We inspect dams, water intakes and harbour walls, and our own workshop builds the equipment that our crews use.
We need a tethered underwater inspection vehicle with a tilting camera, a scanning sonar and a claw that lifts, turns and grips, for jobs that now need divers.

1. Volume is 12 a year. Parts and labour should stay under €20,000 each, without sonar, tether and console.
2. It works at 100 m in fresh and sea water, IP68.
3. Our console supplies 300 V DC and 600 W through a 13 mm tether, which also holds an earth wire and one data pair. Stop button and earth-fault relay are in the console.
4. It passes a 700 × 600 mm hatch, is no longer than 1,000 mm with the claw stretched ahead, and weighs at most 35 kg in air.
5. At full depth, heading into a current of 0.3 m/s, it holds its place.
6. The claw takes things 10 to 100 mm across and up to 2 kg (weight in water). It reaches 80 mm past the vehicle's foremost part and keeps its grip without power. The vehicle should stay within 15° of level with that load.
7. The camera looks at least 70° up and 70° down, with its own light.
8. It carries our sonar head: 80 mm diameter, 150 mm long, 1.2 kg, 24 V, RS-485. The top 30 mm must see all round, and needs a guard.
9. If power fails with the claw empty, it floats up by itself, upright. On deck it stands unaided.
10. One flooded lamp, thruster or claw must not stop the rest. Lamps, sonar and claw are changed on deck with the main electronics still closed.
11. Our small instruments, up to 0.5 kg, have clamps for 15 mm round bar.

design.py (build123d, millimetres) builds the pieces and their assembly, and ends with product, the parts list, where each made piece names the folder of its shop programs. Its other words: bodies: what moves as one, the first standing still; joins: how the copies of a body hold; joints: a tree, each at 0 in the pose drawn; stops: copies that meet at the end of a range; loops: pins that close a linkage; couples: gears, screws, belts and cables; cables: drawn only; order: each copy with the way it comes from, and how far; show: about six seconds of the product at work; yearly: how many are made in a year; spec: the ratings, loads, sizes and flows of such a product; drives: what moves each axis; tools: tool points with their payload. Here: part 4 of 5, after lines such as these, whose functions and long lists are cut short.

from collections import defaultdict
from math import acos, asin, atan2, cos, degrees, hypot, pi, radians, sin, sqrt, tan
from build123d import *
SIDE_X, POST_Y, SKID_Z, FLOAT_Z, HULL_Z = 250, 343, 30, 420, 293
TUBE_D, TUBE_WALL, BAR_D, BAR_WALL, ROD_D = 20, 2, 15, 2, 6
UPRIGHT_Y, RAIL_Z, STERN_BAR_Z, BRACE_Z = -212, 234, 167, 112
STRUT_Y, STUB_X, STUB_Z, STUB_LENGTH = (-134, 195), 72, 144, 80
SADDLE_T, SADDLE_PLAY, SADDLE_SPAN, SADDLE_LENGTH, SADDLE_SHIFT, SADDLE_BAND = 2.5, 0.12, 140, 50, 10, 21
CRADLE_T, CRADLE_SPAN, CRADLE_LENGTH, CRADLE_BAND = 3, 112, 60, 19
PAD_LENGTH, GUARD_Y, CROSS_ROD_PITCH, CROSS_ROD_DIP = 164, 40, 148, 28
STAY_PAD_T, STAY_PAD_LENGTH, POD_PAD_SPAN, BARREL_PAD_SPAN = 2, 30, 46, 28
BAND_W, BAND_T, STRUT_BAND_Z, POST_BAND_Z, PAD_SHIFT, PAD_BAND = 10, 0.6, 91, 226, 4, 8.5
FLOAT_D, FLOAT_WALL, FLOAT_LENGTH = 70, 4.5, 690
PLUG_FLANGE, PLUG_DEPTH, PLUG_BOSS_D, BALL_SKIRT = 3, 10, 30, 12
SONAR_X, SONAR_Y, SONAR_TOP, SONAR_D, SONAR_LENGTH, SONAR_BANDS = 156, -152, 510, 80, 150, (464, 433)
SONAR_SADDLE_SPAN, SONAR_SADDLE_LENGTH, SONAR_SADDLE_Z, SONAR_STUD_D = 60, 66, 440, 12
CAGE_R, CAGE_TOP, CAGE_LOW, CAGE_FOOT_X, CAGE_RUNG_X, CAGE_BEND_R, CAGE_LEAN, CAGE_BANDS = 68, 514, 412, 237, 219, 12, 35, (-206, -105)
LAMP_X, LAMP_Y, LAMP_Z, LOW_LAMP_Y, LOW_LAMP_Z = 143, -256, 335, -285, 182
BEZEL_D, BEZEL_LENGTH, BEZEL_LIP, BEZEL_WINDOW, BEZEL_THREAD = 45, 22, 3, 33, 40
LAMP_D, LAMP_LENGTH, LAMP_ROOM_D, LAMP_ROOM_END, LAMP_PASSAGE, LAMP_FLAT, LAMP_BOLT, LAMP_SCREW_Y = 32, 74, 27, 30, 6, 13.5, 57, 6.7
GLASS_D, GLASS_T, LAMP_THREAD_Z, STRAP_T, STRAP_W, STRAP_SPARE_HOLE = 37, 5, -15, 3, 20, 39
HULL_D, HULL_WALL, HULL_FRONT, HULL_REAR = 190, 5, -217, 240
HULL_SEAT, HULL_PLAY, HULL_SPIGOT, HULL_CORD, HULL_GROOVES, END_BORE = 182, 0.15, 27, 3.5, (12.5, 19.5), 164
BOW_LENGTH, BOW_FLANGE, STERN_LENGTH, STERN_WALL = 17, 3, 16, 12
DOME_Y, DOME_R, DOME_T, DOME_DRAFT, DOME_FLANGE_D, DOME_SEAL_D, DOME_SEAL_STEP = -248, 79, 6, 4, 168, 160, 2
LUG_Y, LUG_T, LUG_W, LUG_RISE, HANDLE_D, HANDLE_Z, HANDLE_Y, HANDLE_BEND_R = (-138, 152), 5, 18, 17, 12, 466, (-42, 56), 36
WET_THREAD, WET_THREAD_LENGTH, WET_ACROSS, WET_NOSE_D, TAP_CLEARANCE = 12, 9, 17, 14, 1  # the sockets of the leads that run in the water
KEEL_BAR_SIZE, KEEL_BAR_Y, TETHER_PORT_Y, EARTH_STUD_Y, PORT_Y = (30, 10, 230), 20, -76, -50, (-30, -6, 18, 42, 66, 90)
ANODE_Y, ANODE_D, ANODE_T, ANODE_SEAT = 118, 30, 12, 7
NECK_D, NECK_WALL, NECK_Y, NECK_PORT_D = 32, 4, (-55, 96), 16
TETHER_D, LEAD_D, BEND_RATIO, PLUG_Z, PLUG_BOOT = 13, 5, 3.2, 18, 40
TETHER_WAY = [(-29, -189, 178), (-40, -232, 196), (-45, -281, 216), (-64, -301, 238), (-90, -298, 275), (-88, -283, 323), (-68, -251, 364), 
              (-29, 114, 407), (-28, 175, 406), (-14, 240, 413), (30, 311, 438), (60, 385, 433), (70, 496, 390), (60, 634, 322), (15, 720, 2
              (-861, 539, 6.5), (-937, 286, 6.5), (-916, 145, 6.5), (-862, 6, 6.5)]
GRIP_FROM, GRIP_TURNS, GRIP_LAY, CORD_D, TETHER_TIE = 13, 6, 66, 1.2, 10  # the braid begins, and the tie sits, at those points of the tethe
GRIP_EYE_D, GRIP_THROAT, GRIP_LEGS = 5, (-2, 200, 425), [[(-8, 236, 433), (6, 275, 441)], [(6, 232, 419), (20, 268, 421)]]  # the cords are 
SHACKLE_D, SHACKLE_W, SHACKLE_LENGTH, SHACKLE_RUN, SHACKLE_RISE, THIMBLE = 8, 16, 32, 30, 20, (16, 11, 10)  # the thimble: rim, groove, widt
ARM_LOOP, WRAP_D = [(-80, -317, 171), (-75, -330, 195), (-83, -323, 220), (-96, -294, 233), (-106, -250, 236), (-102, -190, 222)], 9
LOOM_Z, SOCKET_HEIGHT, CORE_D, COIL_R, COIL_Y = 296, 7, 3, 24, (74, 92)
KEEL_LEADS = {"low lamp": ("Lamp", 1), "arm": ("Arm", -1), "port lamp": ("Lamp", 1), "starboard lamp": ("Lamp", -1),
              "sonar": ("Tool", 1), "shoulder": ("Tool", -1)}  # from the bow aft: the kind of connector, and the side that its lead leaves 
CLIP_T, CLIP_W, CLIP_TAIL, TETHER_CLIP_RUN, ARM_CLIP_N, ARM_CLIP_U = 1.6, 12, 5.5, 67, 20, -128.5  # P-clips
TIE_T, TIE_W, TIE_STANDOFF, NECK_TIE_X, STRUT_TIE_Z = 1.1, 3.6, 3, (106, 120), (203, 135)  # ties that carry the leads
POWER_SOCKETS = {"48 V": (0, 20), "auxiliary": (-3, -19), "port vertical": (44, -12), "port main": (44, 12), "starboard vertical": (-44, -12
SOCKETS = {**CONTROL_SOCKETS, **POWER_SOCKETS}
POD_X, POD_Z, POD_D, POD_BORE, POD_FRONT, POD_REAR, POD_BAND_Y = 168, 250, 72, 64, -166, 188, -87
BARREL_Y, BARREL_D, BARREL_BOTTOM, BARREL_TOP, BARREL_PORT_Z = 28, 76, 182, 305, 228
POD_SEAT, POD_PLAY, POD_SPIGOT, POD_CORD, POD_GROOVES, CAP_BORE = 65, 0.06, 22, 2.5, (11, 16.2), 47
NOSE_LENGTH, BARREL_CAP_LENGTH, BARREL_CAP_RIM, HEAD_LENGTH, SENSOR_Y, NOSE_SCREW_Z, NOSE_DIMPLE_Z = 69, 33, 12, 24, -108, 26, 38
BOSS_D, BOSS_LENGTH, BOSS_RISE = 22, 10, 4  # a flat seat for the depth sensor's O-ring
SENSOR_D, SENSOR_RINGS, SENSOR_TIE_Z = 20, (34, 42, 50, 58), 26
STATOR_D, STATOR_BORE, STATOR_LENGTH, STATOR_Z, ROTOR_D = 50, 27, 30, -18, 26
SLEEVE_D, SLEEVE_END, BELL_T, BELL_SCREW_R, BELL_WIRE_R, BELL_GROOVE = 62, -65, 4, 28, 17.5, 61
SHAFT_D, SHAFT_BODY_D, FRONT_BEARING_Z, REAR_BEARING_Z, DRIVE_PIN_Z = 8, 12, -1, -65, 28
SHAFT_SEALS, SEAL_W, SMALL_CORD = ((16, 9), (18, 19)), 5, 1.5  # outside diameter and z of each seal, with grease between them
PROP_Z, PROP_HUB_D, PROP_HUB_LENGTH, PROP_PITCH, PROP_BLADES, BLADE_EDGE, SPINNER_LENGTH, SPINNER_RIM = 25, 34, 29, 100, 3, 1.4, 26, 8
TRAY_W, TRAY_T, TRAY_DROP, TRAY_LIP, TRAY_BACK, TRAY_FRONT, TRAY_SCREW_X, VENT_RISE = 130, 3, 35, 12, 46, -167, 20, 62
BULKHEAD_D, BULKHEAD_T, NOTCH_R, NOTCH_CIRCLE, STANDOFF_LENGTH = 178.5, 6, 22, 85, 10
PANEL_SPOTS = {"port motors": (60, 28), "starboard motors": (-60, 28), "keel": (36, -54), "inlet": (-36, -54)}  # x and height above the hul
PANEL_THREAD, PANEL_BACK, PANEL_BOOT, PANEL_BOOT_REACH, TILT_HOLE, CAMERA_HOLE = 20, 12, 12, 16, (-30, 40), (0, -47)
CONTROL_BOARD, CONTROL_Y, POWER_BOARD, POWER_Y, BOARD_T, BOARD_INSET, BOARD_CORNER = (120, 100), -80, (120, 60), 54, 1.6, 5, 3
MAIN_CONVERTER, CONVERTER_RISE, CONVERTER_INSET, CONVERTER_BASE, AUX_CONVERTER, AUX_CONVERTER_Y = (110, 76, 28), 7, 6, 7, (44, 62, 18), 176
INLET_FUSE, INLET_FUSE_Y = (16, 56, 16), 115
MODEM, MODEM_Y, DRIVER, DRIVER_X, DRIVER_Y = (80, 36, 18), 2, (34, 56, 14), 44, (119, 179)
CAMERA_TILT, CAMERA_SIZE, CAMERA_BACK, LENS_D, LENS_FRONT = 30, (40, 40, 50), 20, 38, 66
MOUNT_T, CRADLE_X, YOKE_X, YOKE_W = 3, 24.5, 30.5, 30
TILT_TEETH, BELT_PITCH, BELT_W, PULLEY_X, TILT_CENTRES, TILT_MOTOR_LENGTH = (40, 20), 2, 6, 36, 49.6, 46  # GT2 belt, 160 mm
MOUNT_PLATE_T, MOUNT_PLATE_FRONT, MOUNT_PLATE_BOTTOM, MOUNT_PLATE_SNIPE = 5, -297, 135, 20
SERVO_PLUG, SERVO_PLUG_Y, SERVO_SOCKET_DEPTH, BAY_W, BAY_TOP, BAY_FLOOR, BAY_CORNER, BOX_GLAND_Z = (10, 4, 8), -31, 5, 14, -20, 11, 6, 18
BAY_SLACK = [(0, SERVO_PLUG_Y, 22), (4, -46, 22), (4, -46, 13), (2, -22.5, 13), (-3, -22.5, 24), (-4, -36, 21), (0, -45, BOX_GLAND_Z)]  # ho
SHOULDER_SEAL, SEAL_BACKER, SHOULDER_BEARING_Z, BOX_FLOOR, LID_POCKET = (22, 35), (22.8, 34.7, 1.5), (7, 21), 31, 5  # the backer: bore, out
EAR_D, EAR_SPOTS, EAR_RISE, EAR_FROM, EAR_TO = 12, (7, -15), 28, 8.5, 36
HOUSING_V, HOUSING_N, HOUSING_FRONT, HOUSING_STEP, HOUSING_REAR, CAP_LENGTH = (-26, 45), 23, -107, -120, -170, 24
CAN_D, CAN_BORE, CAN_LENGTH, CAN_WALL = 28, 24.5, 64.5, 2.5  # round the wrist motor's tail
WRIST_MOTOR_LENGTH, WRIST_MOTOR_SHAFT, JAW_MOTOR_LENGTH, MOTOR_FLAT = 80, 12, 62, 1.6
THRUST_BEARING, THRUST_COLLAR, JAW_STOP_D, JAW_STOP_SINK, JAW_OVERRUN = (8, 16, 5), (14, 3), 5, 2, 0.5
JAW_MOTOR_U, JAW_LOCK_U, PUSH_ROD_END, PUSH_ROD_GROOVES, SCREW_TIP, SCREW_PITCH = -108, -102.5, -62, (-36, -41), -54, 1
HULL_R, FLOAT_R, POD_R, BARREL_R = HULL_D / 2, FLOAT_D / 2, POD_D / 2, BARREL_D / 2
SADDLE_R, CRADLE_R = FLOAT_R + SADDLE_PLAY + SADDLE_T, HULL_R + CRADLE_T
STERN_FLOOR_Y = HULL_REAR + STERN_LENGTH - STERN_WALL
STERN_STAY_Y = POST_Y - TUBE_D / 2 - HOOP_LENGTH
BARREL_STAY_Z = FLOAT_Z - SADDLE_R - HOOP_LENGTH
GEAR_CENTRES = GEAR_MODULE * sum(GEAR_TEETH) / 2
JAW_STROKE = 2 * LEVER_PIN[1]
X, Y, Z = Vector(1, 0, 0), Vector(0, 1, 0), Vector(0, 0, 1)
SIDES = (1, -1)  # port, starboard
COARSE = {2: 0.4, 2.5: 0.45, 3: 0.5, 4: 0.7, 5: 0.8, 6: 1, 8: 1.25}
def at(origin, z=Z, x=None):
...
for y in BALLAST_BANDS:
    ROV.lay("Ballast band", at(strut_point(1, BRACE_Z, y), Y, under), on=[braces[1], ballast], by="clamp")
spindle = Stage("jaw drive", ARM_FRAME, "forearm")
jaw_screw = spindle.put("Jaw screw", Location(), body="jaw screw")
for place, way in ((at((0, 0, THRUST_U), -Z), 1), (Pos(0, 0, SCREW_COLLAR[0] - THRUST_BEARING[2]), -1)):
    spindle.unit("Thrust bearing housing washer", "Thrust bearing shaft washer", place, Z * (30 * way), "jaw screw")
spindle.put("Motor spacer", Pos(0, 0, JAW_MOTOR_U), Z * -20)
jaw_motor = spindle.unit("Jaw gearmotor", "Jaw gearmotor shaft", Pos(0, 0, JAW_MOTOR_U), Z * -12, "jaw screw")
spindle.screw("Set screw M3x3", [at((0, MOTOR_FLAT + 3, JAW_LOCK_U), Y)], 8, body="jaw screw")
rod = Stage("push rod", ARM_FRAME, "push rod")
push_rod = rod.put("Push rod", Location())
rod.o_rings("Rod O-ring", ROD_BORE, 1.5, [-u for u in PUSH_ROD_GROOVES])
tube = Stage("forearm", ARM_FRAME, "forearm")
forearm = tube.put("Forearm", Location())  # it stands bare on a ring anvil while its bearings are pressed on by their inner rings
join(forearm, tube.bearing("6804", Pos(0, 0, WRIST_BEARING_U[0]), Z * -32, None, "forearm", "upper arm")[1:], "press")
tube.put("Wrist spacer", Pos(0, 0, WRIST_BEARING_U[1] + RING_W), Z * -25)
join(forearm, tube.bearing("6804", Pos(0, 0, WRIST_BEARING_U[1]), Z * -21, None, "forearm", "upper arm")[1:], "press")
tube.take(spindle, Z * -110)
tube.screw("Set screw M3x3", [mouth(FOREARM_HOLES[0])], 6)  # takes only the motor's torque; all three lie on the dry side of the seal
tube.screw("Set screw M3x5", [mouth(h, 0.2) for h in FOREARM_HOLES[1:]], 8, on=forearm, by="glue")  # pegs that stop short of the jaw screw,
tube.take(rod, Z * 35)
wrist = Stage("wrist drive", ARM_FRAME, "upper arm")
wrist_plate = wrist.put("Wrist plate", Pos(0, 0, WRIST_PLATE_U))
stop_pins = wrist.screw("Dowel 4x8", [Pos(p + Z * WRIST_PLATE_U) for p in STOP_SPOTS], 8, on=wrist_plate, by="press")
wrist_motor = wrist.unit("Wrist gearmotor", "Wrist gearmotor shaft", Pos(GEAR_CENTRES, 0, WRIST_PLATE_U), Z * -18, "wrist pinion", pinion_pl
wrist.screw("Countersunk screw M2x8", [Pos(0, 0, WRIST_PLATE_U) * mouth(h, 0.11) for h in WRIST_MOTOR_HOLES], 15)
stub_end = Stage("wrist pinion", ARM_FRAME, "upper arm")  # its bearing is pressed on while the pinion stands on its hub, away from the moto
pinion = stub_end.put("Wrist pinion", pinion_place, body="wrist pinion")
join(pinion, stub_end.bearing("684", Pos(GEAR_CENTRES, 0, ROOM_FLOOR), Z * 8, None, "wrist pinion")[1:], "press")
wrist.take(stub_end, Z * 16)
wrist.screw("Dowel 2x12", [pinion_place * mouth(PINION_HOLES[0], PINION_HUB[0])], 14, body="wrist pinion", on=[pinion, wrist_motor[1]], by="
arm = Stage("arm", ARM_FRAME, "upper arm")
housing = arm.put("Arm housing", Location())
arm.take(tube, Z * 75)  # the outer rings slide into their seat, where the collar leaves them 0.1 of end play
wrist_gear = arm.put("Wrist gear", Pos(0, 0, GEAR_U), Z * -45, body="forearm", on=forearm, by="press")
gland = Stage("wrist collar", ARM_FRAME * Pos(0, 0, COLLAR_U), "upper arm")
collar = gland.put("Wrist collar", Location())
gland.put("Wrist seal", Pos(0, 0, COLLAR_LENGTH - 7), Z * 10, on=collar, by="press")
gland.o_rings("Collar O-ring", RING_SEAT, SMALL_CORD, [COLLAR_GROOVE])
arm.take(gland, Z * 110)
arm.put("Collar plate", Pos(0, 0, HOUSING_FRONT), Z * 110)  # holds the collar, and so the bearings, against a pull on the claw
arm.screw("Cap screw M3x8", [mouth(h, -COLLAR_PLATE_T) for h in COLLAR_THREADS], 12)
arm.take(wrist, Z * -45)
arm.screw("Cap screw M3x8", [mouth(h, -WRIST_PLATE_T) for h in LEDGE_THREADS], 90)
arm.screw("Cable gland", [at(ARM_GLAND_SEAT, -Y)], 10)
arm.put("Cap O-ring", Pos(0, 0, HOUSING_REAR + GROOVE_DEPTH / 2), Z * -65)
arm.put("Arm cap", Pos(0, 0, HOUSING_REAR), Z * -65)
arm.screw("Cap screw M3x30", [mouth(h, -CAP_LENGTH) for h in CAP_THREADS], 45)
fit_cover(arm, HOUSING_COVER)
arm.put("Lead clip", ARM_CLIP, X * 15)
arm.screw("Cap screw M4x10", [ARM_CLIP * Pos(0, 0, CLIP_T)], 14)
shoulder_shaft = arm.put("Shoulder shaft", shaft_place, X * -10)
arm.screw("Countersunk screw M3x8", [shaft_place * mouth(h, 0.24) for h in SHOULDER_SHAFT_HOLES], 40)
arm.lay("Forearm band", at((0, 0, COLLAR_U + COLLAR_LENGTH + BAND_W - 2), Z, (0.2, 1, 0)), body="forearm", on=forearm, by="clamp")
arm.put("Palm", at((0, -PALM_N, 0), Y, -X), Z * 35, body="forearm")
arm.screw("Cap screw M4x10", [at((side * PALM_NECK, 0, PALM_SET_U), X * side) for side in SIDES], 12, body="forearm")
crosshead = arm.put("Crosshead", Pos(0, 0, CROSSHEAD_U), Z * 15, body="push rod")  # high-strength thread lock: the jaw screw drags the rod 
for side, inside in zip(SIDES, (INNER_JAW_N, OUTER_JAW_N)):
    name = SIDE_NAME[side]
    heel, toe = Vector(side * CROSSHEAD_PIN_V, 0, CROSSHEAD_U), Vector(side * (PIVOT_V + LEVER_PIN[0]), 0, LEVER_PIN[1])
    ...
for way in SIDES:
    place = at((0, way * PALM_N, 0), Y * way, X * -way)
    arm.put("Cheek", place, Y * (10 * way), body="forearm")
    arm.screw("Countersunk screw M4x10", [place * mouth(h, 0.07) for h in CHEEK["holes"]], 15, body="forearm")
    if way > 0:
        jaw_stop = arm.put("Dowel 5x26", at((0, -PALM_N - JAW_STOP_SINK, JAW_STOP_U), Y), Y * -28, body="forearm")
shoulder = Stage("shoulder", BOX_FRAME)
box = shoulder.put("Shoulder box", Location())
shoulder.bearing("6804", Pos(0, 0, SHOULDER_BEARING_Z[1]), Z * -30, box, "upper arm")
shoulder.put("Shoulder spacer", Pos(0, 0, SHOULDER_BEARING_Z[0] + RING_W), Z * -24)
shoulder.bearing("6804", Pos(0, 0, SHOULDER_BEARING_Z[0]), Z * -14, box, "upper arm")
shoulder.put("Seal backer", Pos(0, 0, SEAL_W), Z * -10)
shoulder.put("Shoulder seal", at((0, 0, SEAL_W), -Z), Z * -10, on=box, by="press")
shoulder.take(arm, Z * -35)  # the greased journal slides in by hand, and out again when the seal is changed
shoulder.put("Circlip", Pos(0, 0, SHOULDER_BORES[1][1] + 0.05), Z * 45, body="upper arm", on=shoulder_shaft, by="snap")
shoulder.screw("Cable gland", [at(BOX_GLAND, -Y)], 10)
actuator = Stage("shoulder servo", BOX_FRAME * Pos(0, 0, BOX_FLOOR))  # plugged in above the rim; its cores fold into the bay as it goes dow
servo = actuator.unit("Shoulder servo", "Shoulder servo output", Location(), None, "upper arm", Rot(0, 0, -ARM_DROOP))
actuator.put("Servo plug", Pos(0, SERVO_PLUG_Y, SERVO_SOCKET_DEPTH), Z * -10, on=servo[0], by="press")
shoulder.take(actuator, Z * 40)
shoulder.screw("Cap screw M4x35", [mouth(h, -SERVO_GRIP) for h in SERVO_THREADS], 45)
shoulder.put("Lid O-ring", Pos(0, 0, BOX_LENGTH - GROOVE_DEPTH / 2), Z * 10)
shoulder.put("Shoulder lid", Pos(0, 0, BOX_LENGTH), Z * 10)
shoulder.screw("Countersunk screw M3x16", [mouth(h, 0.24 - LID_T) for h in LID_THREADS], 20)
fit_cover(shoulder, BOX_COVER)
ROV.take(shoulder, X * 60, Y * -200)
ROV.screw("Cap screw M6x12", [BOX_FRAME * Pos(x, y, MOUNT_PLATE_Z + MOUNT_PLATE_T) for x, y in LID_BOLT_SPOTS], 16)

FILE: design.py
for x in EAR_SPOTS:
    ROV.put("Ear spacer", BOX_FRAME * Pos(x, EAR_RISE, EAR_TO), Z * 30)
    ROV.put("Dome nut M5", BOX_FRAME * at((x, EAR_RISE, EAR_FROM), -Z), Z * 30)
    ROV.screw("Cap screw M5x70", [BOX_FRAME * Pos(x, EAR_RISE, MOUNT_PLATE_Z + MOUNT_PLATE_T)], 75)

# ---- the hull weldment
HULL_FRAME = at((0, HULL_FRONT, HULL_Z), Y, -X)
shell, bow_necks, bow_tubes, stern_tubes, barrels, barrel_screws, tube_screws = Stage("hull weldment"), {}, {}, {}, {}, {}, {}
SENSOR_PLACE = at((POD_X, SENSOR_Y, POD_Z - POD_R - BOSS_RISE), -Z)
hull = shell.put("Hull tube", HULL_FRAME)
shell.put("Keel bar", at((0, KEEL_BAR_Y, HULL_Z - HULL_R - KEEL_BAR_SIZE[1] / 2), Y, -X), Z * -20, on=hull)
for side in SIDES:
    for y in LUG_Y:
        shell.put("Lug", at((side * LUG_X, y, LUG_Z), X * side, Y * side), Z * 20, on=hull)
    necks = [shell.put("Neck", at((0, y, POD_Z), X * side, Z), X * (30 * side), on=hull) for y in NECK_Y]
    pod = Stage(f"{SIDE_NAME[side]} pod")
    barrel_place, bow_place, stern_place = Pos(side * POD_X, BARREL_Y, BARREL_BOTTOM), at((side * POD_X, POD_FRONT, POD_Z), Y, X * -side), at((side * POD_X, POD_REAR, POD_Z), -Y, X * -side)
    barrels[side] = pod.put("Barrel", barrel_place)
    bow_tubes[side] = pod.put("Port bow tube" if side > 0 else "Starboard bow tube", bow_place, Y * -40, on=barrels[side])
    stern_tubes[side] = pod.put("Stern tube", stern_place, Y * 40, on=barrels[side])
    if side > 0:
        pod.put("Sensor boss", SENSOR_PLACE * Pos(0, 0, -BOSS_LENGTH), Z * -15, on=bow_tubes[side])
    shell.take(pod, X * (40 * side))
    bow_necks[side] = necks[0]
    join(necks[0], [bow_tubes[side]])
    join(necks[1], [stern_tubes[side]])
    barrel_screws[side] = [barrel_place * mouth(h, 0.24) for h in BARREL_HOLES[:8]]
    tube_screws[side] = [place * mouth(h, 0.24) for place, holes in ((bow_place, PORT_BOW_TUBE["holes"][:4]), (stern_place, STERN_TUBE["holes"][:4])) for h in holes]
vessel = Stage("pressure vessel")
vessel.take(shell)
HULL_EARTH = Pos(0, EARTH_STUD_Y, BILGE_Z + 3.3) * Rot(0, 0, 180)  # the tether's earth wire ends here, and another goes on to the rack
vessel.screw("Sealing screw M4x25", [at((0, EARTH_STUD_Y, KEEL_Z_FACE), -Z)], 30)
for piece, rise in (("Nut M4", -3.2), ("Earth lug", 0), ("Lock nut M4", 0.8)):
    vessel.put(piece, HULL_EARTH * Pos(0, 0, rise), Z * 30, Y * -200)
for side in SIDES:
    vessel.put("Grommet", at((side * POD_X, BARREL_Y - BARREL_R - 1.1, BARREL_PORT_Z), Y), Y * 30, Z * -70, on=barrels[side], by="press")
    way = Vector(side * cos(radians(NECK_ANGLE)), 0, sin(radians(NECK_ANGLE)))
    for y, pod_wall, out in zip(NECK_Y, (bow_tubes[side], stern_tubes[side]), (-Y, Y)):
        vessel.put("Grommet", at(Vector(0, y, HULL_Z) + way * (HULL_R + 0.5), -way), way * -30, out * 190, on=hull, by="press")
        vessel.put("Grommet", at((side * (POD_X - POD_R - 1), y, POD_Z), X * side), X * (30 * side), out * 130, on=pod_wall, by="press")

# ---- thrusters, noses and caps
THRUSTERS = {}  # name: cartridge, stator, rotor
for side in SIDES:
    for kind, place, blade in (("main", at((side * POD_X, POD_REAR, POD_Z), Y, Z * side), 60 - 18 * side), ("vertical", at((side * POD_X, BARREL_Y, BARREL_TOP), Z, X), 30 + 22 * side)):  # the guard's pads come down between the blades
        name = f"{SIDE_NAME[side]} {kind} propeller"
        turned = Rot(0, 0, blade)
        rotating = Stage(f"{name} shaft", place, name)
        shaft = rotating.put("Propeller shaft", turned)
        rotor = rotating.put("Thruster rotor", Pos(0, 0, STATOR_Z - STATOR_LENGTH - 1), Z * -55, on=shaft, by="glue")
        join(shaft, [rotating.bearing("6900", Pos(0, 0, z), Z * travel, body="frame")[1] for z, travel in ((FRONT_BEARING_Z, 75), (REAR_BEARING_Z, -12))], "press")  # each up to its shoulder
        cartridge = Stage(f"{SIDE_NAME[side]} {kind} thruster", place)
        head = cartridge.put("Thruster head", Location())
        cartridge.put("Wave spring", Pos(0, 0, TRACK_START), Z * -80)  # keeps the rotor on the end bell's step against astern thrust
        stator = cartridge.put("Thruster stator", Location(), Z * -55, on=head, by="glue")
        cartridge.take(rotating, Z * -135)
        bell = Stage(f"{name} end bell", place)
        bell.put("End bell", Location())
        bell.o_rings("Bell O-ring", STATOR_D, SMALL_CORD, [BELL_GROOVE])
        bell.screw("Thruster socket", [mouth(BELL_HOLES[-1])], 12)
        cartridge.take(bell, Z * -12)
        cartridge.screw("Cap screw M3x10", [mouth(h) for h in BELL_HOLES[:3]], 15)
        cartridge.screw("Thruster plug", [mouth(BELL_HOLES[-1])], 12)
        cartridge.put("Inner shaft seal", Pos(0, 0, SHAFT_SEALS[0][1]), Z * 62, on=head, by="press")
        cartridge.put("Shaft seal backer", Pos(0, 0, SHAFT_BACKER_Z), Z * 62)
        cartridge.put("Outer shaft seal", Pos(0, 0, SHAFT_SEALS[1][1]), Z * 62, on=head, by="press")
        cartridge.o_rings("Pod O-ring", POD_SEAT, POD_CORD, POD_GROOVES)
        cartridge.screw("Dowel 3x20", [turned * at((-10, 0, DRIVE_PIN_Z), X)], 22, body=name, on=shaft, by="press")
        cartridge.put("Right-hand propeller" if side > 0 else "Left-hand propeller", turned * Pos(0, 0, PROP_Z), Z * 46, body=name)
        cartridge.put("Spinner", Pos(0, 0, SPINNER_Z), Z * 16, body=name)
        cartridge.screw("Set screw M3x10", [at((3 + 10, 0, SPINNER_Z + SPINNER_HOLES[1]["at"].Z), X)], 14, body=name)  # locks the spinner, ahead and astern
        vessel.take(cartridge, cartridge.way(Z * 95))
        THRUSTERS[name] = cartridge, stator, rotor
    for piece, place in (("Pod nose", at((side * POD_X, POD_FRONT, POD_Z), -Y, X * side) * Rot(0, 0, NOSE_TURN)), ("Barrel cap", at((side * POD_X, BARREL_Y, BARREL_BOTTOM), -Z, X))):
        cap = Stage(f"{SIDE_NAME[side]} {piece.lower()}", place)
        cap.put(piece, Location())
        cap.o_rings("Pod O-ring", POD_SEAT, POD_CORD, POD_GROOVES)
        if piece == "Pod nose":
            cap.screw("Countersunk screw M3x8", [mouth(NOSE_PULLER, 0.24)], 10)
            cap.screw("Set screw M3x4", [mouth(NOSE_SCREW_HOLE, 0.7)], 8)
        vessel.take(cap, cap.way(Z * 28))
    vessel.screw("Countersunk screw M3x10", barrel_screws[side], 22)
    vessel.screw("Countersunk screw M3x8", tube_screws[side], 22)
tether_socket = vessel.screw("Tether socket", [TETHER_PLACE], 20)
KEEL_PORTS = {name: at((0, y, KEEL_Z_FACE), -Z, X * side) for y, (name, (_, side)) in zip(PORT_Y, KEEL_LEADS.items())}
for name, (kind, _) in KEEL_LEADS.items():  # potted, so the hull stays tight with a lead cut, flooded or unplugged; their tails are then pinned into the keel plug
    vessel.screw(f"{kind} socket", [KEEL_PORTS[name]], 20)
vessel.screw("Hull anode", [at((0, ANODE_Y, KEEL_Z_FACE), -Z)], 15)  # on bare metal, as the collars are on the skids
vessel.screw("Cap screw M4x12", [at((0, ANODE_Y, KEEL_Z_FACE - ANODE_SEAT), -Z)], 20)
depth_sensor = vessel.screw("Depth sensor", [SENSOR_PLACE], 12)

# ---- camera and rack
DOME_CENTRE = Vector(0, DOME_Y, HULL_Z)
CAMERA_FRAME = at(DOME_CENTRE, (0, -sin(radians(CAMERA_TILT)), cos(radians(CAMERA_TILT))), -X)
tilt, eye = Stage("tilt unit", at(DOME_CENTRE, Y, X)), Stage("camera", CAMERA_FRAME, "camera")
eye.steps = tilt.steps  # cradle and camera go into the yoke one by one
yoke = tilt.put("Camera yoke", Location())
tilt_motor = tilt.unit("Tilt gearmotor", "Tilt gearmotor shaft", at((YOKE_X - MOUNT_T / 2, 0, TILT_CENTRES), X, Z), X * -90, "tilt pulley")
tilt.screw("Cap screw M2x6", [mouth(h) for h in YOKE["holes"][3:5]], 10)
camera_cradle = eye.put("Camera cradle", Location(), Y * 60)
for side, length in zip(SIDES, (28, 10)):  # each pin takes its bearing on the bench, and is then pressed into the empty cradle against an anvil between the legs
    trunnion = Stage(f"{SIDE_NAME[side]} trunnion", tilt.frame * at((0, 0, 0), X * side))
    pin = trunnion.put(f"Dowel 6x{length}", Pos(0, 0, CRADLE_X - MOUNT_T / 2), body="camera", on=camera_cradle, by="press")
    join(pin, trunnion.bearing("686", Pos(0, 0, YOKE_X - 2.5), Z * -12, yoke, "camera")[1:], "press")
    tilt.take(trunnion, X * (14 * side))
eye.put("Camera", Location(), Z * 40)
eye.screw("Cap screw M3x8", [mouth(h) for h in CAMERA_CRADLE["holes"][2:]], 12)
pulleys = []
for piece, body, z, bore in (("Camera pulley", "camera", 0, 6), ("Motor pulley", "tilt pulley", TILT_CENTRES, 4)):
    place = at((PULLEY_X, 0, z), X, Z)
    pulleys += tilt.screw(piece, [place], 18, body=body)
    tilt.screw("Set screw M3x4", [place * at((0, (bore / 2 if z == 0 else MOTOR_FLAT) + 4, 12), Y)], 8, body=body)
belt = tilt.lay("Tilt belt", at((PULLEY_X + 1.5, 0, 0), X, Z), "wound")  # a closed belt, laid round the pulleys as they slide on

TRAY_Z = HULL_Z - TRAY_DROP
BOARD_Z = TRAY_Z - TRAY_T + STANDOFF_LENGTH
STERN_FRAME = at((0, HULL_REAR, HULL_Z), Y, -X)
rack = Stage("rack")
tray = rack.put("Tray", at((0, 0, HULL_Z), Z, Y))
rack.screw("Standoff M3x10", [Pos(x, y, TRAY_Z - TRAY_T) for x, y in STANDOFF_SPOTS], -14, on=tray, by="press")
rack.screw("Grommet", [Pos(x, y, TRAY_Z - (TRAY_T + GROMMET_LENGTH) / 2) for x, y in TRAY_WINDOWS.values()], 12, on=tray, by="press")
rack.put("Stern cap", STERN_FRAME, Y * 35)
CONVERTER_PLACE = at((0, STERN_FLOOR_Y - TRAY_T, HULL_Z), -Y, X)
rack.put("Main converter", CONVERTER_PLACE * Pos(0, CONVERTER_RISE, 0), Y * -45, Z * 100)
rack.screw("Cap screw M4x16", [CONVERTER_PLACE * Pos(x, y, CONVERTER_BASE) for x, y in CONVERTER_SPOTS], 45)
rack.put("Bulkhead", at((0, TRAY_FRONT, HULL_Z), -Y, X), Y * -20)
PANEL_Y = TRAY_FRONT - BULKHEAD_T
PANEL_KINDS = {"port motors": "Motor", "starboard motors": "Motor", "keel": "Keel", "inlet": "Inlet"}
LANES = {"port motors": (66, -45), "starboard motors": (-66, -45), "keel": (9, -73), "inlet": (-9, -73)}  # where each plug's leads lie in their notch
PANELS = {name: at((x, PANEL_Y, HULL_Z + z), -Y, (LANES[name][0] - x, 0, LANES[name][1] - z)) for name, (x, z) in PANEL_SPOTS.items()}
for name, place in PANELS.items():
    rack.screw(f"{PANEL_KINDS[name]} socket", [place], 16)
rack.take(tilt, Y * -20)
for x in SIDES:
    rack.put("Lock nut M4", at((x * TRAY_SCREW_X, TRAY_FRONT - BULKHEAD_T - MOUNT_T, HULL_Z), -Y), Z * 100)
    rack.screw("Cap screw M4x20", [at((x * TRAY_SCREW_X, TRAY_FRONT + TRAY_T, HULL_Z), Y)], 24)
earth = Pos(*EARTH_SPOT, TRAY_Z - TRAY_T) * Rot(180, 0, 90)
rack.screw("Cap screw M4x12", [Pos(*EARTH_SPOT, TRAY_Z)], 16)
rack.screw("Earth lug", [earth], 12)
rack.screw("Lock nut M4", [earth * Pos(0, 0, 0.8)], 12)
for piece, size, x, y in MODULES:
    rack.put(piece, Pos(x, y, TRAY_Z), Z * 30)
    rack.screw("Cap screw M3x8", [at((x + a, y + b, TRAY_Z - TRAY_T), -Z) for a, b in module_spots(size)], 10)
for piece, size, y in (("Control board", CONTROL_BOARD, CONTROL_Y), ("Power board", POWER_BOARD, POWER_Y)):
    rack.put(piece, Pos(0, y, BOARD_Z), Z * 30)
    rack.screw("Cap screw M3x8", [Pos(a, y + b, BOARD_Z + BOARD_T) for a, b in board_spots(size)], 12)
rack.o_rings("Hull O-ring", HULL_SEAT, HULL_CORD, HULL_GROOVES, STERN_FRAME)
rack.screw("Vent plug", [STERN_FRAME * mouth(STERN_CAP_HOLES[-1])], 16)
vessel.take(rack, Y * 570)
for name, place in PANELS.items():  # with the dome off, these four free the rack
    vessel.screw(f"{PANEL_KINDS[name]} plug", [place], 60)
bow = Stage("bow", at((0, HULL_FRONT, HULL_Z), -Y, X))
bow.put("Bow ring", Location())
bow.o_rings("Hull O-ring", HULL_SEAT, HULL_CORD, HULL_GROOVES)
bow.put("Dome O-ring", Pos(0, 0, BOW_LENGTH - DOME_SEAL_STEP / 2), Z * 10)
bow.put("Dome", Pos(0, 0, BOW_LENGTH), Z * 20)
bow.put("Dome ring", Pos(0, 0, BOW_LENGTH), Z * 115)
vessel.take(bow, Y * -130)
vessel.screw("Countersunk screw M3x8", [HULL_FRAME * mouth(h, 0.24) for h in HULL_SCREW_HOLES], 12)
ROV.take(vessel, Z * 320)
ROV.put("Tether plug", TETHER_PLACE, Z * -14, on=tether_socket, by="press")  # pushed on and held by its locking sleeve
for cradle, y in zip(cradles, STRUT_Y):
    ROV.lay("Hull band", at((0, y + CRADLE_BAND, HULL_Z), Y, -Z), on=[hull, cradle], by="clamp")
ROV.lay("Tether clip", TETHER_CLIP)  # takes a snag on the tether's bight off the plug and its socket
ROV.screw("Cap screw M4x16", [TETHER_CLIP * Pos(0, 0, CLIP_T)], 20)
ROV.screw("Lock nut M4", [TETHER_CLIP * at((0, 0, -LUG_T), -Z)], 12)

# ---- propeller guard, floats and handle
guard, guard_pads, barrel_pads = Stage("propeller guard"), {}, {}
guard_pads[1] = guard.put("Float pad", on_float(1, GUARD_Y))
cross_rods = [guard.put("Cross rod", Pos(0, GUARD_Y + end * CROSS_ROD_PITCH / 2, FLOAT_Z), X * -20, on=guard_pads[1]) for end in SIDES]
guard_pads[-1] = guard.put("Float pad", on_float(-1, GUARD_Y), X * -20, on=cross_rods)
BARREL_PAD_PLACES = {side: at((side * POD_X, BARREL_Y, BARREL_STAY_Z - PAD_SHIFT), Z * side, X * side) for side in SIDES}
for side in SIDES:
    hoop = guard.put("Hoop", at((side * SIDE_X, BARREL_Y, FLOAT_Z - SADDLE_R), X, -Z), Z * -20, on=guard_pads[side])
    stay = guard.put("Barrel stay", at((side * (POD_X + BARREL_R + STAY_PAD_T), BARREL_Y, BARREL_STAY_Z), X * side), X * (-20 * side), on=hoop)
    barrel_pads[side] = guard.put("Barrel pad", BARREL_PAD_PLACES[side], X * (-20 * side), on=stay)
ROV.take(guard, Z * 280)
floats = {}
for side in SIDES:
    ROV.lay("Barrel band", Pos(0, 0, PAD_SHIFT - PAD_BAND) * BARREL_PAD_PLACES[side], on=[barrels[side], barrel_pads[side]], by="clamp")
    ROV.lay("Pod band", on_pod(side, STERN_STAY_Y - PAD_BAND, POD_PAD_WAY[side]), on=[stern_tubes[side], pod_pads[side]], by="clamp")
    buoy = Stage(f"{SIDE_NAME[side]} float", Pos(side * SIDE_X, 0, FLOAT_Z))
    floats[side] = buoy.put("Float", at((0, -FLOAT_LENGTH / 2, 0), Y))
    for end in SIDES:
        place = at((0, end * FLOAT_LENGTH / 2, 0), Y * end)
        buoy.screw("Float plug", [place], 20, on=floats[side], by="glue")  # solvent cement
        buoy.screw("Ball bumper", [place * Pos(0, 0, PLUG_FLANGE)], 20)
        buoy.screw("Cap screw M5x40", [place * Pos(0, 0, PLUG_FLANGE + BALL_SCREW_SEAT)], 50)
    ROV.take(buoy, Vector(side, 0, 1) * 70)
    seats = [(end * (POST_Y - SADDLE_BAND), saddles[side, end]) for end in SIDES] + [(GUARD_Y, guard_pads[side])] + [(UPRIGHT_Y + SADDLE_BAND, upright_saddle)] * (side < 0)
    for y, seat_copy in seats:
        ROV.lay("Float band", on_float(side, y), on=[floats[side], seat_copy], by="clamp")
handle = ROV.put("Handle", Pos(0, 0, HANDLE_Z), Z * 40)
for eye_point in HANDLE_EYES:
    ROV.screw("Cap screw M4x30", [at(eye_point + Vector(LUG_X + LUG_T, 0, HANDLE_Z), X)], 33)
    ROV.screw("Lock nut M4", [at(eye_point + Vector(-LUG_X - LUG_T, 0, HANDLE_Z), -X)], 10)

# ---- lamps
LAMPS = {}

def build_lamp(name, face, flat):
    lamp = LAMPS[name] = Stage(name, at(face, -Y, flat))
    body = lamp.put("Lamp body", Location())
    lamp.put("LED module", Pos(0, 0, -LAMP_ROOM_END), Z * 26, on=body, by="glue")  # thermal adhesive
    lamp.put("Lamp O-ring", Pos(0, 0, LAMP_FRONT - 0.8), Z * 10)
    lamp.put("Lamp glass", Pos(0, 0, LAMP_FRONT), Z * 10)
    lamp.put("Lamp bezel", Location(), Z * 24)
    lamp.screw("Cable gland", [at((0, 0, -LAMP_LENGTH), -Z)], 10)
    return lamp


def bolt_lamp(lamp):
    lamp.screw("Hexagon bolt M5x8", [mouth(LAMP_HOLES[0], -STRAP_T)], 10)
    lamp.screw("Cap screw M2x6", [mouth(h, -STRAP_T) for h in LAMP_HOLES[1:]], 10)


for side in SIDES:
    rising = Vector(side * (LAMP_X - POD_X), 0, LAMP_Z - POD_Z).normalized()
    lamp = build_lamp(f"{SIDE_NAME[side]} lamp", (side * LAMP_X, LAMP_Y, LAMP_Z), -rising)
    bracket = lamp.put("Lamp bracket", at((LAMP_REACH, 0, -LAMP_BOLT), -X, -Z), X * 20)
    bolt_lamp(lamp)
    ROV.take(lamp, rising * 8, Y * -240)
    ROV.lay("Lamp band", on_pod(side, POD_BAND_Y, rising), on=[bow_tubes[side], bracket], by="clamp")
across, strap_seat = strut_axes(1)[1], strut_point(1, LOW_LAMP_Z, STRUT_Y[0])
lamp = build_lamp("low lamp", strut_point(1, LOW_LAMP_Z, LOW_LAMP_Y) + across * (TUBE_D / 2 - LAMP_FLAT), across)
lamp.lay("Low lamp band", Pos(0, 0, -BEZEL_LENGTH - BAND_W), on=f"Lamp body-{len(SITES['Lamp body'])}", by="clamp")
lamp.put("Lamp strap", at((LAMP_FLAT, 0, -LAMP_BOLT), X, -Z), X * 20)
bolt_lamp(lamp)
ROV.take(lamp, Y * -250)
ROV.screw("Lock nut M5", [at(strap_seat + across * (TUBE_D / 2 + STRAP_T), across)], 10)
ROV.screw("Cap screw M5x30", [at(strap_seat - across * (TUBE_D / 2), -across)], 34)

# ---- sonar in its cage
cage = Stage("sonar cage")
cage_pad = cage.put("Float pad", on_float(1, SONAR_Y, CAGE_LEAN))
stud = cage.put("Sonar stud", at((SONAR_X + SONAR_D / 2 + STAY_PAD_T, SONAR_Y, FLOAT_Z), X), X * -20, on=cage_pad)
sonar_saddle = cage.put("Sonar saddle", Pos(SONAR_X, SONAR_Y, SONAR_SADDLE_Z), X * -20, on=stud)
cage_hoop = cage.put("Cage hoop", at((CAGE_HOOP_X, SONAR_Y, CAGE_LOW), Z, -X), X * -40, on=cage_pad)
cage_bow = cage.put("Cage bow", Pos(SONAR_X, SONAR_Y, CAGE_TOP), Z * 30, on=cage_pad)
cage.put("Cage post", Pos(CAGE_TIP, SONAR_Y, CAGE_LOW + ROD_D / 2), X * -20, on=[cage_hoop, cage_bow])
cage.put("Cage rung", at((CAGE_RUNG_X, SONAR_Y - CAGE_R + ROD_D / 2, CAGE_TOP), Y), Z * 20, on=cage_bow)
ROV.take(cage, Vector(-cos(radians(CAGE_LEAN)), 0, sin(radians(CAGE_LEAN))) * 16, Z * 90)
for y in CAGE_BANDS:
    ROV.lay("Cage band", on_float(1, y, CAGE_LEAN), on=[floats[1], cage_pad], by="clamp")
sonar = ROV.put("Sonar", Pos(SONAR_X, SONAR_Y, SONAR_TOP), Z * 175)
for z in SONAR_BANDS:
    ROV.lay("Sonar band", Pos(SONAR_X, SONAR_Y, z), on=[sonar, sonar_saddle], by="clamp")

# ---- leads: each unit comes with its own, which is plugged in under the closed hull and tied
LEAD_CLIPS = {}  # name: where the lead passes its clip, and which way


def tie_lead(name, piece, tube_copy, d, centre, outward, way, cable_d=LEAD_D):
    ROV.lay(piece, at(centre, outward.cross(way), outward), "tied", on=tube_copy, by="tie")
    LEAD_CLIPS[name] = Vector(centre) + outward * tie_reach(d, cable_d), way


for name, (kind, side) in KEEL_LEADS.items():
    ROV.put(f"{kind} plug", KEEL_PORTS[name], Z * -12, X * (30 * side), Z * -60)
for name, x in (("port lamp", NECK_TIE_X[0]), ("starboard lamp", NECK_TIE_X[0]), ("sonar", NECK_TIE_X[1])):
    side = KEEL_LEADS[name][1]
    tie_lead(name, "Neck tie", bow_necks[side], NECK_D, (side * x, NECK_Y[0], POD_Z), -Y, -Z)
for name, z, above in (("low lamp", STRUT_TIE_Z[0], -1), ("arm", STRUT_TIE_Z[0], 1), ("shoulder", STRUT_TIE_Z[1], -1)):
    side = KEEL_LEADS[name][1]
    tie_lead(name, "Strut tie", struts[side][0], TUBE_D, strut_point(side, z, STRUT_Y[0]), strut_axes(side)[1] * above, Y)
rod_slope, (tie_x, tie_y, _) = CROSS_ROD_DIP / SIDE_X, TETHER_WAY[TETHER_TIE]
tie_lead("tether", "Tether tie", cross_rods[0], ROD_D, (tie_x, tie_y, FLOAT_Z - CROSS_ROD_DIP - rod_slope * tie_x), Vector(rod_slope, 0, 1).normalized(), Y, TETHER_D)
ROV.lay("Sensor tie", at(SENSOR_PLACE.position - Z * SENSOR_TIE_Z, Z, -X), "tied", on=depth_sensor, by="tie")

# ---- the tether's grip is shackled to the handle, which is the vehicle's towing and lifting bail
up_leg, pull = (HANDLE_KNEES[1] - HANDLE_EYES[1]).normalized(), Vector(0, cos(radians(SHACKLE_RISE)), sin(radians(SHACKLE_RISE)))
crown = HANDLE_EYES[1] + Z * HANDLE_Z + up_leg * SHACKLE_RUN + X.cross(up_leg) * ((HANDLE_D + SHACKLE_D) / 2)
SHACKLE_PLACE = at(crown + pull * SHACKLE_REACH, X.cross(pull), X)
ROV.put("Tow shackle", SHACKLE_PLACE, up_leg * 40, pull * -50, X * -30, Z * 90, on=handle, by="linked")
ROV.put("Grip thimble", SHACKLE_PLACE * at((0, 0, 0), X), pull * 20)
ROV.screw("Shackle pin", [SHACKLE_PLACE * at((SHACKLE_SPAN / 2, 0, 0), X, Y)], 38)


# ================================================================ cables
def run(d, *corners, body="frame"):
    """Points and directions of a cable that runs straight between bends of the least radius that it bears."""
    corners, radius = [Vector(c) for c in corners], BEND_RATIO * d
    ways = [(b - a).normalized() for a, b in zip(corners, corners[1:])]
    stops = [(corners[0], ways[0])]
    for p, a, b in zip(corners[1:], ways, ways[1:]):
        half = acos(a.dot(b)) / 2
        back = radius * tan(half)
        middle = [(p + (b - a).normalized() * (radius / cos(half) - radius), (a + b).normalized())] * (half > 0.5)
        stops += [(p - a * back, a), *middle, (p + b * back, b)]
    stops.append((corners[-1], ways[-1]))
    return [[body, xyz(p), xyz(way)] for k, (p, way) in enumerate(stops) if k == 0 or (p - stops[k - 1][0]).length > 1]


def flowing(points, body="frame"):
    """Points and directions of a cable that hangs or lies in one smooth curve."""
    points = [Vector(p) for p in points]
    ways = [(b - a).normalized() for a, b in zip(points, points[1:])]
    return [[body, xyz(p), xyz((a + b).normalized())] for p, a, b in zip(points, ways[:1] + ways, ways + ways[-1:])]


def cable(d, finish, *runs):
    return {"d": d, "finish": finish, "through": [stop for part in runs for stop in part]}


def wire(d, finish, *corners, body="frame"):
    return cable(d, finish, run(d, *corners, body=body))


def plug(name):
    """Where a lead meets a board's socket."""
    x, y = SOCKETS[name]
    return Vector(x, y + (POWER_Y if name in POWER_SOCKETS else CONTROL_Y), BOARD_Z + BOARD_T + SOCKET_HEIGHT)


def arch(start, end, height):
    """Up from one terminal, across, and down to another."""
    start, end = Vector(start), Vector(end)
    return [start, (start.X, start.Y, height), (end.X, end.Y, height), end]


def to_panel(name, aside=0, inner=0):
    """A lead that is fast to the hull: through its notch, and in front of the bulkhead into its plug. The shifts give its place in the bundle."""
    place = PANELS[name]
    reach = (Vector(*LANES[name]) - Vector(*PANEL_SPOTS[name])).length
    return [(place * Pos(x, aside, z)).position for x, z in ((reach - inner, -45), (reach - inner, PANEL_BOOT - inner), (PANEL_BOOT_REACH, PANEL_BOOT - inner))]


def from_panel(name, x=0, z=0):
    """Where a lead of the rack leaves the back of a socket in the bulkhead."""
    return PANELS[name].position + Vector(x, PANEL_BACK, z)


def to_keel(name, before=14, after=14):
    """A lead in the water: straight through the clip of its tie, and on to its own plug under the keel bar."""
    clip, way = LEAD_CLIPS[name]
    return [clip - way * before, clip + way * after, *[(KEEL_PORTS[name] * Pos(PANEL_BOOT_REACH + x, 0, PANEL_BOOT)).position for x in (30, 0)]]


def under_tray(x, z, window, dx=0, dy=0, height=LOOM_Z):
    """From the inlet socket aft under the tray, and up through a window."""
    start, (wx, wy) = from_panel("inlet", x, z), TRAY_WINDOWS[window]
    return [start, start + Y * 30, (wx + dx, wy + dy - 40, start.Z), (wx + dx, wy + dy, start.Z), (wx + dx, wy + dy, height)]


def coil(side):
    """The turn of slack that lets a main thruster be drawn out as far as its plug."""
    angles = range(90, 451, 45)
    return [(side * (POD_X + COIL_R * cos(radians(a))), COIL_Y[0] + (COIL_Y[1] - COIL_Y[0]) * k / (len(angles) - 1), POD_Z + COIL_R * sin(radians(a))) for k, a in enumerate(angles)]


def grip_cord(phase):
    """Two cords of the braided grip, which wind round the tether in opposite hands."""
    spine = Edge.make_spline([Vector(p) for p in TETHER_WAY[GRIP_FROM - 1:GRIP_FROM + 5]])
    start = spine.param_at_point(Vector(TETHER_WAY[GRIP_FROM])) * spine.length
    def turn(way):
        for k in range(GRIP_TURNS * 6 + 1):
            u = (start + GRIP_LAY * k / 6) / spine.length
            across, angle = spine.tangent_at(u).cross(Z).normalized(), radians(phase + way * 60 * k)
            yield spine.position_at(u) + (across * cos(angle) + across.cross(spine.tangent_at(u)) * sin(angle)) * ((TETHER_D + CORD_D) / 2)
    return list(turn(1)), list(turn(-1))


DRIVER_TOP, AUX_TOP, FUSE_TOP, MODEM_TOP = (TRAY_Z + size[2] for size in (DRIVER, AUX_CONVERTER, INLET_FUSE, MODEM))
CONVERTER_FRONT = STERN_FLOOR_Y - TRAY_T - MAIN_CONVERTER[2]
RED, BLUE, GREY, EARTH, LEAD = "red plastic", "blue plastic", "grey plastic", "green and yellow plastic", "black rubber"
inlet, boot = (TETHER_PLACE * Pos(0, 0, -SOCKET_SPIGOT)).position, TETHER_PLACE * Pos(PLUG_BOOT, 0, PLUG_Z)
tether_way = [LEAD_CLIPS["tether"][0] if k == TETHER_TIE else p for k, p in enumerate(TETHER_WAY)]
past_clip = in_clip(TETHER_CLIP, TETHER_D) + TETHER_HEADING * CLIP_W
CABLES = [cable(TETHER_D, "#e8b040 plastic", run(TETHER_D, boot.position, past_clip), flowing([past_clip, *tether_way])[1:])]
CAMERA_LOOP = [(56, -262, 266), (46, -250, 246), (34, -230, 238), (10, -210, 241)]
CAMERA_WAY = [(0, PANEL_Y - 15, HULL_Z + CAMERA_HOLE[1] - 1.3), (0, TRAY_WINDOWS["camera"][1], HULL_Z + CAMERA_HOLE[1] - 1.3), *arch((0, TRAY_WINDOWS["camera"][1], 0), plug("camera"), LOOM_Z - 8)[1:]]
TILT_LEAD = [tilt.point(YOKE_X - MOUNT_T / 2 - TILT_MOTOR_LENGTH, 0, TILT_CENTRES), tilt.point(-42, 0, TILT_CENTRES), tilt.point(TILT_HOLE[0] + 1, -TILT_HOLE[1], TILT_CENTRES),
             *arch((TILT_HOLE[0] + 1, TRAY_FRONT + 12, 0), plug("tilt"), HULL_Z + TILT_HOLE[1])[1:]]
hull_lug = (HULL_EARTH * Pos(15, 0, 1.8)).position
round_thimble = [(SHACKLE_PLACE * Rot(angle, 0, 0) * Pos(0, (THIMBLE[1] + GRIP_EYE_D) / 2, 0)).position for angle in range(90, 271, 45)]
CABLES.append(cable(GRIP_EYE_D, "black rope", flowing([GRIP_THROAT, *round_thimble, GRIP_THROAT])))
for phase in range(0, 360, 120):
    for cord, leg in zip(grip_cord(phase), GRIP_LEGS):
        strand = Vector(cos(radians(phase)), 0, sin(radians(phase))) * CORD_D
        CABLES.append(cable(CORD_D, "black rope", flowing([Vector(p) + strand for p in (GRIP_THROAT, *leg)] + cord[1:])))
CABLES += [
    wire(LEAD_D, LEAD, inlet, (0, TETHER_PORT_Y, HULL_Z + LANES["inlet"][1]), *to_panel("inlet")),  # 300 V and the data pair, in one sheath
    wire(2, EARTH, inlet + Vector(-3, 3), inlet + Vector(-3, 3, 11), hull_lug + Vector(-11, -18, 6), hull_lug + Vector(-11, 0, 2), hull_lug),
    wire(2, EARTH, hull_lug, hull_lug + Vector(-10, 0, 5), hull_lug + Vector(-10, -45, 14), *to_panel("inlet", 4)),
    wire(2, EARTH, from_panel("inlet", 0, 5), from_panel("inlet", 0, 5) + Y * 40, (earth * Pos(45, 0, 1.8)).position, (earth * Pos(15, 0, 1.8)).position),
    wire(2.5, RED, *under_tray(-3, 0, "inlet", -2.5, 1), (0, INLET_FUSE_Y - 18, LOOM_Z), (0, INLET_FUSE_Y - 18, FUSE_TOP)),
    wire(2.5, RED, (0, INLET_FUSE_Y + 18, FUSE_TOP), (0, INLET_FUSE_Y + 18, LOOM_Z - 4), (0, CONVERTER_FRONT, LOOM_Z - 4)),
    wire(2.5, BLUE, *under_tray(0, -3, "inlet", 2.5, 3, LOOM_Z - 4), (-15, CONVERTER_FRONT, LOOM_Z - 4)),
    wire(3, GREY, *under_tray(3, 1, "inlet", 0.5, -3), (-17, MODEM_Y, LOOM_Z), (-17, MODEM_Y, MODEM_TOP)),
    *[wire(3.2, finish, (x, CONVERTER_FRONT, LOOM_Z + 12), (x, plug("48 V").Y, LOOM_Z + 12), plug("48 V") + X * x) for x, finish in ((2.5, RED), (-2.5, LEAD))],
    wire(3, RED, *arch(plug("auxiliary"), (-9, AUX_CONVERTER_Y - 18, AUX_TOP), LOOM_Z + 6)),
    wire(3.5, RED, *arch((9, AUX_CONVERTER_Y - 18, AUX_TOP), plug("24 V"), LOOM_Z + 22)),
    wire(3, GREY, *arch(plug("modem"), (0, MODEM_Y, MODEM_TOP), LOOM_Z - 4)),
    wire(2, BLUE, *arch(plug("thrusters"), (12 - DRIVER_X, DRIVER_Y[0] - 18, DRIVER_TOP), LOOM_Z + 4)),
    *[wire(2, BLUE, *arch(*[(side * (DRIVER_X - 12), y, DRIVER_TOP) for y in (DRIVER_Y[0] + 18, DRIVER_Y[1] - 18)], DRIVER_TOP + 12)) for side in SIDES],
    wire(2, BLUE, *arch(*[(side * (DRIVER_X - 12), DRIVER_Y[1] + 18, DRIVER_TOP) for side in SIDES], DRIVER_TOP + 12)),
    wire(2.5, GREY, (POD_X, SENSOR_Y, POD_Z - POD_R - BOSS_RISE + 7), (POD_X, SENSOR_Y, POD_Z + 1), (POD_X - 12, NECK_Y[0] - 3.5, POD_Z + 1), (LANES["port motors"][0] + 4, NECK_Y[0] - 3.5, POD_Z + 1), *to_panel("port motors", 4.3)),
    wire(2.5, GREY, from_panel("port motors", -4), from_panel("port motors", -4) + Y * 20, *arch(plug("depth"), plug("depth"), from_panel("port motors").Z)[2:]),
    wire(2, RED, *TILT_LEAD),
    wire(2, GREY, *[Vector(p) + shift for p, shift in zip(TILT_LEAD, [Z * 2.3, Vector(-2.3, 0, 2.3), *[X * -2.3] * 4])]),
    *[cable(2.5, finish, run(2.5, eye.point(-CAMERA_SIZE[0] / 2, 25 - gap, -8), eye.point(-44, 25 - gap, -8), body="camera"), flowing([Vector(p) + Z * gap for p in CAMERA_LOOP]),
            run(2.5, *[Vector(p) + Vector(0, -gap, gap * (k < 4)) for k, p in enumerate(CAMERA_WAY)])) for gap, finish in ((0, RED), (2.7, LEAD))],  # supply and control, and video
]

for k, name in enumerate(KEEL_LEADS):  # each bulkhead socket's tails go to the keel plug, and from its socket to the control board
    aside, inner = (k // 2 - 1) * (CORE_D + 0.3), (k % 2 - 0.5) * (CORE_D + 0.3)
    lane, *onward = to_panel("keel", aside, inner)
    start, riser = from_panel("keel", aside, inner), Vector(TRAY_WINDOWS["keel"][0] + aside, TRAY_WINDOWS["keel"][1] - inner)
    CABLES += [wire(CORE_D, GREY, (0, PORT_Y[k], BILGE_Z), (0, PORT_Y[k], lane.Z), (lane.X, PORT_Y[k] - 24, lane.Z), *onward),
               wire(CORE_D, GREY, start, *arch(riser + Z * start.Z, plug(name), LOOM_Z - 4 + k * (CORE_D + 0.3)))]
for side in SIDES:
    name, neck_z, lane_x = SIDE_NAME[side], POD_Z + 1, side * LANES["port motors"][0]
    main_plug, vertical_plug = (THRUSTERS[f"{name} {kind} propeller"][0].point(0, BELL_WIRE_R, BELL_BACK - PLUG_LENGTH) for kind in ("main", "vertical"))
    main_lane = to_panel(f"{name} motors", 0, -2.3)
    for kind, y, inner in zip(("main", "vertical"), DRIVER_Y, (-2.3, 2.3)):
        start = from_panel(f"{name} motors", side, inner)
        CABLES += [wire(3.5, RED, *arch(plug(f"{name} {kind}"), (side * DRIVER_X, y - 14, DRIVER_TOP), LOOM_Z + inner)),
                   wire(4, LEAD, start, start + Y * 30, *arch(start, (side * (DRIVER_X + 10), y + 6, DRIVER_TOP), start.Z)[2:])]
    CABLES += [
        cable(4, LEAD, run(4, main_plug, main_plug - Y * 8), flowing([(side * (POD_X + 15), COIL_Y[0] + 3, POD_Z + 11), *coil(side), (side * (POD_X - 17), NECK_Y[1] - 2, POD_Z + 12)]),
              run(4, (side * (POD_X - POD_R - 2), NECK_Y[1], neck_z), (lane_x, NECK_Y[1], neck_z), (lane_x, NECK_Y[1] - 40, main_lane[0].Z), *main_lane)),
        wire(4, LEAD, *arch(vertical_plug, (side * POD_X, BARREL_Y - 14, BARREL_PORT_Z - 1), BARREL_BOTTOM - 6), (side * POD_X, -30, BARREL_PORT_Z - 1),
             (side * (POD_X - BELL_WIRE_R), NECK_Y[0] + 2.5, neck_z), (lane_x, NECK_Y[0] + 2.5, neck_z), *to_panel(f"{name} motors", 0, 2.3)),
        wire(LEAD_D, LEAD, LAMPS[f"{name} lamp"].point(0, 0, -LAMP_ROOM_END), (side * LAMP_X, -145, LAMP_Z), *to_keel(f"{name} lamp", 45, 45)),
    ]
low_lamp, box_inlet = LAMPS["low lamp"], shoulder.point(BOX_GLAND + Y * GLAND_THREAD)
arm_inlet, beside_motor = ARM_GLAND_SEAT + Y * (GLAND_THREAD - 1), lambda angle, u: X * GEAR_CENTRES + polar(CAN_BORE / 2 - 0.65, angle, u)
arm_clip, under_gland = in_clip(ARM_CLIP, LEAD_D), ARM_GLAND_SEAT - Y * (GLAND_LENGTH + 18)
ARM_LEAD = [arm_inlet, under_gland, (arm_clip.X, under_gland.Y, HOUSING_REAR - 10), (arm_clip.X, arm_clip.Y, HOUSING_REAR - 10), arm_clip + Z * CLIP_W / 2]
on_arm = run(LEAD_D, *map(arm.point, ARM_LEAD), body="upper arm")
arm_loop = flowing([arm.point(ARM_LEAD[-1]), *ARM_LOOP, LEAD_CLIPS["arm"][0]])[1:-1]
CABLES += [
    wire(LEAD_D, LEAD, low_lamp.point(0, 0, -LAMP_ROOM_END), low_lamp.point(0, 0, -104), *to_keel("low lamp", 20)),
    wire(LEAD_D, LEAD, sonar_socket := Vector(SONAR_X + 12, SONAR_Y + 18, SONAR_TOP - SONAR_LENGTH - 12), sonar_socket - Z * 18, *to_keel("sonar", 40, 50)),
    wire(LEAD_D, LEAD, box_inlet, box_inlet - Z * 42, box_inlet + Vector(0, 45, -42), *to_keel("shoulder", 20, 20)),
    wire(1.3, RED, shoulder.point(0, SERVO_PLUG_Y, BOX_FLOOR + SERVO_SOCKET_DEPTH - SERVO_PLUG[2]), *map(shoulder.point, BAY_SLACK), box_inlet),
    cable(LEAD_D, "#3a3d48 rubber", on_arm, arm_loop, run(LEAD_D, *to_keel("arm", 8))),
    cable(WRAP_D, "#34363f plastic", on_arm[-1:], arm_loop),  # spiral wrap on the loop that gives the shoulder its slack; clipped at both ends, it is too short to reach a propeller
    *[wire(1, finish, *map(arm.point, (arm_inlet + Vector(1.5, 0, u), arm_inlet + Vector(1.5, 9, u), beside_motor(angle, HOUSING_REAR - 10), beside_motor(angle, WRIST_PLATE_U - WRIST_MOTOR_LENGTH + 2))), body="upper arm")
      for u, angle, finish in ((0.6, 221, RED), (-0.6, 229, GREY))],  # the flat leads of the wrist motor and its encoder
    *[wire(4, RED, unit.point(0, BELL_WIRE_R, BELL_BACK + THRUSTER_SOCKET_BACK), unit.point(0, BELL_WIRE_R, STATOR_Z - STATOR_LENGTH - WINDING)) for unit, _, _ in THRUSTERS.values()],
    *[cable(2, finish, run(2, *[arm.point(p + X * v) for p in (arm_inlet, arm_inlet + Y * 7, arm_inlet + Vector(0, 7, -24), arm_inlet + Vector(-5.5, 12.5, -24))], body="upper arm"),
            run(2, *[arm.point(v, 0, JAW_MOTOR_U - JAW_MOTOR_LENGTH - back) for back in (7, 0)], body="forearm")) for v, finish in ((1.1, RED), (-1.1, GREY))],
]

# ================================================================ the product
AL6061, AL6063, AL5052, SS316 = "aluminium 6061-T6", "aluminium 6063-T6", "aluminium 5052-H32", "stainless steel 316"
BLACK, WHITE, ANODISED, STEEL = "black paint", "white paint", "black anodised", "stainless steel"
THRUSTER_MOTOR = "frameless brushless motor 50 x 30, 48 V 100 W, 0.7 N m at 1400 rpm, with Hall sensors"
TILT_MOTOR = "DC gear motor 20 mm, 24 V 2 W, 250:1, with a 340 degree potentiometer on its output"
WRIST_MOTOR = "planetary DC gear motor 22 mm, 24 V 5 W, 561:1, with encoder and a cross-drilled 6 mm shaft"
JAW_MOTOR = "planetary DC gear motor 16 mm, 24 V 12 W, 84:1, with encoder"
SHOULDER_SERVO = "servo actuator 24 V 30 W, 12 N m, 420:1, with absolute encoder"
JAW_BEARING = "thrust ball bearing F8-16M, 8 x 16 x 5"


def copies(piece, shape):
    return [place * shape for place in SITES[piece]]


def made(folder, material, finish, **more):
    return {"folder": folder, "material": material, "finish": finish, **more}


def bought(name, finish, **more):
    return {"bought": name, "finish": finish, **more}


def stainless(name, **more):
    return bought(name, STEEL, material=SS316, **more)


def thread(d, start, end, pitch=None, male=False):
    return {"male": male, "d": d, "pitch": pitch or COARSE[d], "from": [0, 0, start], "to": [0, 0, end]}


def socket(d, start, run):
    return {"male": False, "d": d, "pitch": COARSE[d], "from": xyz(start), "to": xyz(Vector(start) + run)}


def module(name, size, grams):
    return bought(name, "aluminium", grams=grams, threads=[socket(3, (x, y, 0), Z * 7) for x, y in module_spots(size)])


def lip_seal(shaft, outside, width):
    return bought(f"high-pressure lip seal {shaft} x {outside} x {width} FKM with back-up ring, 25 bar", "black rubber", material="rubber FKM")


def panel_socket(poles):
    return bought(f"keyed panel socket M{PANEL_THREAD} x 1, {poles}", "black plastic", grams=12,
                  threads=[thread(PANEL_THREAD, 0, -BULKHEAD_T, 1, True), thread(PANEL_NOSE_D, SOCKET_NOSE, SOCKET_FLANGE + 0.5, 1, True)])


def panel_plug(poles):
    return bought(f"keyed elbow plug with coupling ring, {poles}", "black plastic", grams=15, threads=[thread(PANEL_NOSE_D, SOCKET_FLANGE + 0.5, SOCKET_NOSE, 1)])


def wet_socket(poles):
    return bought(f"keyed underwater bulkhead socket M{WET_THREAD} x 1 with O-ring and potted tails, PEEK, {poles} poles, 3 A, 30 bar open-faced", "black plastic", grams=14,
                  threads=[thread(WET_THREAD, 0, -WET_THREAD_LENGTH, 1, True), thread(WET_NOSE_D, SOCKET_NOSE, SOCKET_FLANGE + 0.5, 1, True)])


def wet_plug(poles):
    return bought(f"keyed underwater elbow plug with coupling ring, moulded on its lead, {poles} poles, 3 A, 30 bar", "black plastic", grams=10,
                  threads=[thread(WET_NOSE_D, SOCKET_FLANGE + 0.5, SOCKET_NOSE, 1)])


def p_clip(cable_d):
    return bought(f"heavy nylon P-clip, {CLIP_W} wide, for {cable_d} mm cable", "black plastic", material="PA6", flexible=True)


def tie(cable_d=0):
    return bought(f"cable tie {TIE_W} x 150" + f" with a swivel clip for {cable_d} mm cable" * bool(cable_d), "black plastic", material="PA6", flexible=True)


def hinge(name, on, moves, point, axis, **more):
    return {"name": name, "type": "hinge", "on": on, "moves": moves, "at": xyz(point), "axis": xyz(axis), **more}


SCREW_TURN, SCREW_OVERRUN = round(360 * JAW_STROKE / SCREW_PITCH), round(360 * JAW_OVERRUN / SCREW_PITCH)
ARM_UP = arm.way(Y)
propellers = lambda ahead, up: {name: (-ahead if "main" in name else up) * (1 if name.startswith("port") else -1) for name in THRUSTERS}

if __name__ == "__main__":
    assembly = Compound(children=[
        *copies("Skid", make_skid()),  # Skid
        *copies("Post", make_post()),  # Post
        *copies("Upright", make_upright()),  # Upright
        *copies("Rail", make_rail()),  # Rail
        *copies("Stern bar", make_stern_bar()),  # Stern bar
        *copies("Crossbar", make_crossbar()),  # Crossbar
        *copies("Strut", make_strut()),  # Strut
        *copies("Brace", make_brace()),  # Brace
        *copies("Stub", make_stub()),  # Stub
        *copies("Hoop", make_hoop()),  # Hoop
        *copies("Cross rod", make_cross_rod()),  # Cross rod
        *copies("Pod stay", make_pod_stay()),  # Pod stay
        *copies("Barrel stay", make_barrel_stay()),  # Barrel stay
        *copies("Cage bow", make_cage_bow()),  # Cage bow
        *copies("Cage hoop", make_cage_hoop()),  # Cage hoop
        *copies("Cage post", make_cage_post()),  # Cage post
        *copies("Cage rung", make_cage_rung()),  # Cage rung
        *copies("Sonar stud", make_sonar_stud()),  # Sonar stud
        *copies("Keel hoop", make_keel_hoop()),  # Keel hoop
        *copies("Keel rod", make_keel_rod()),  # Keel rod
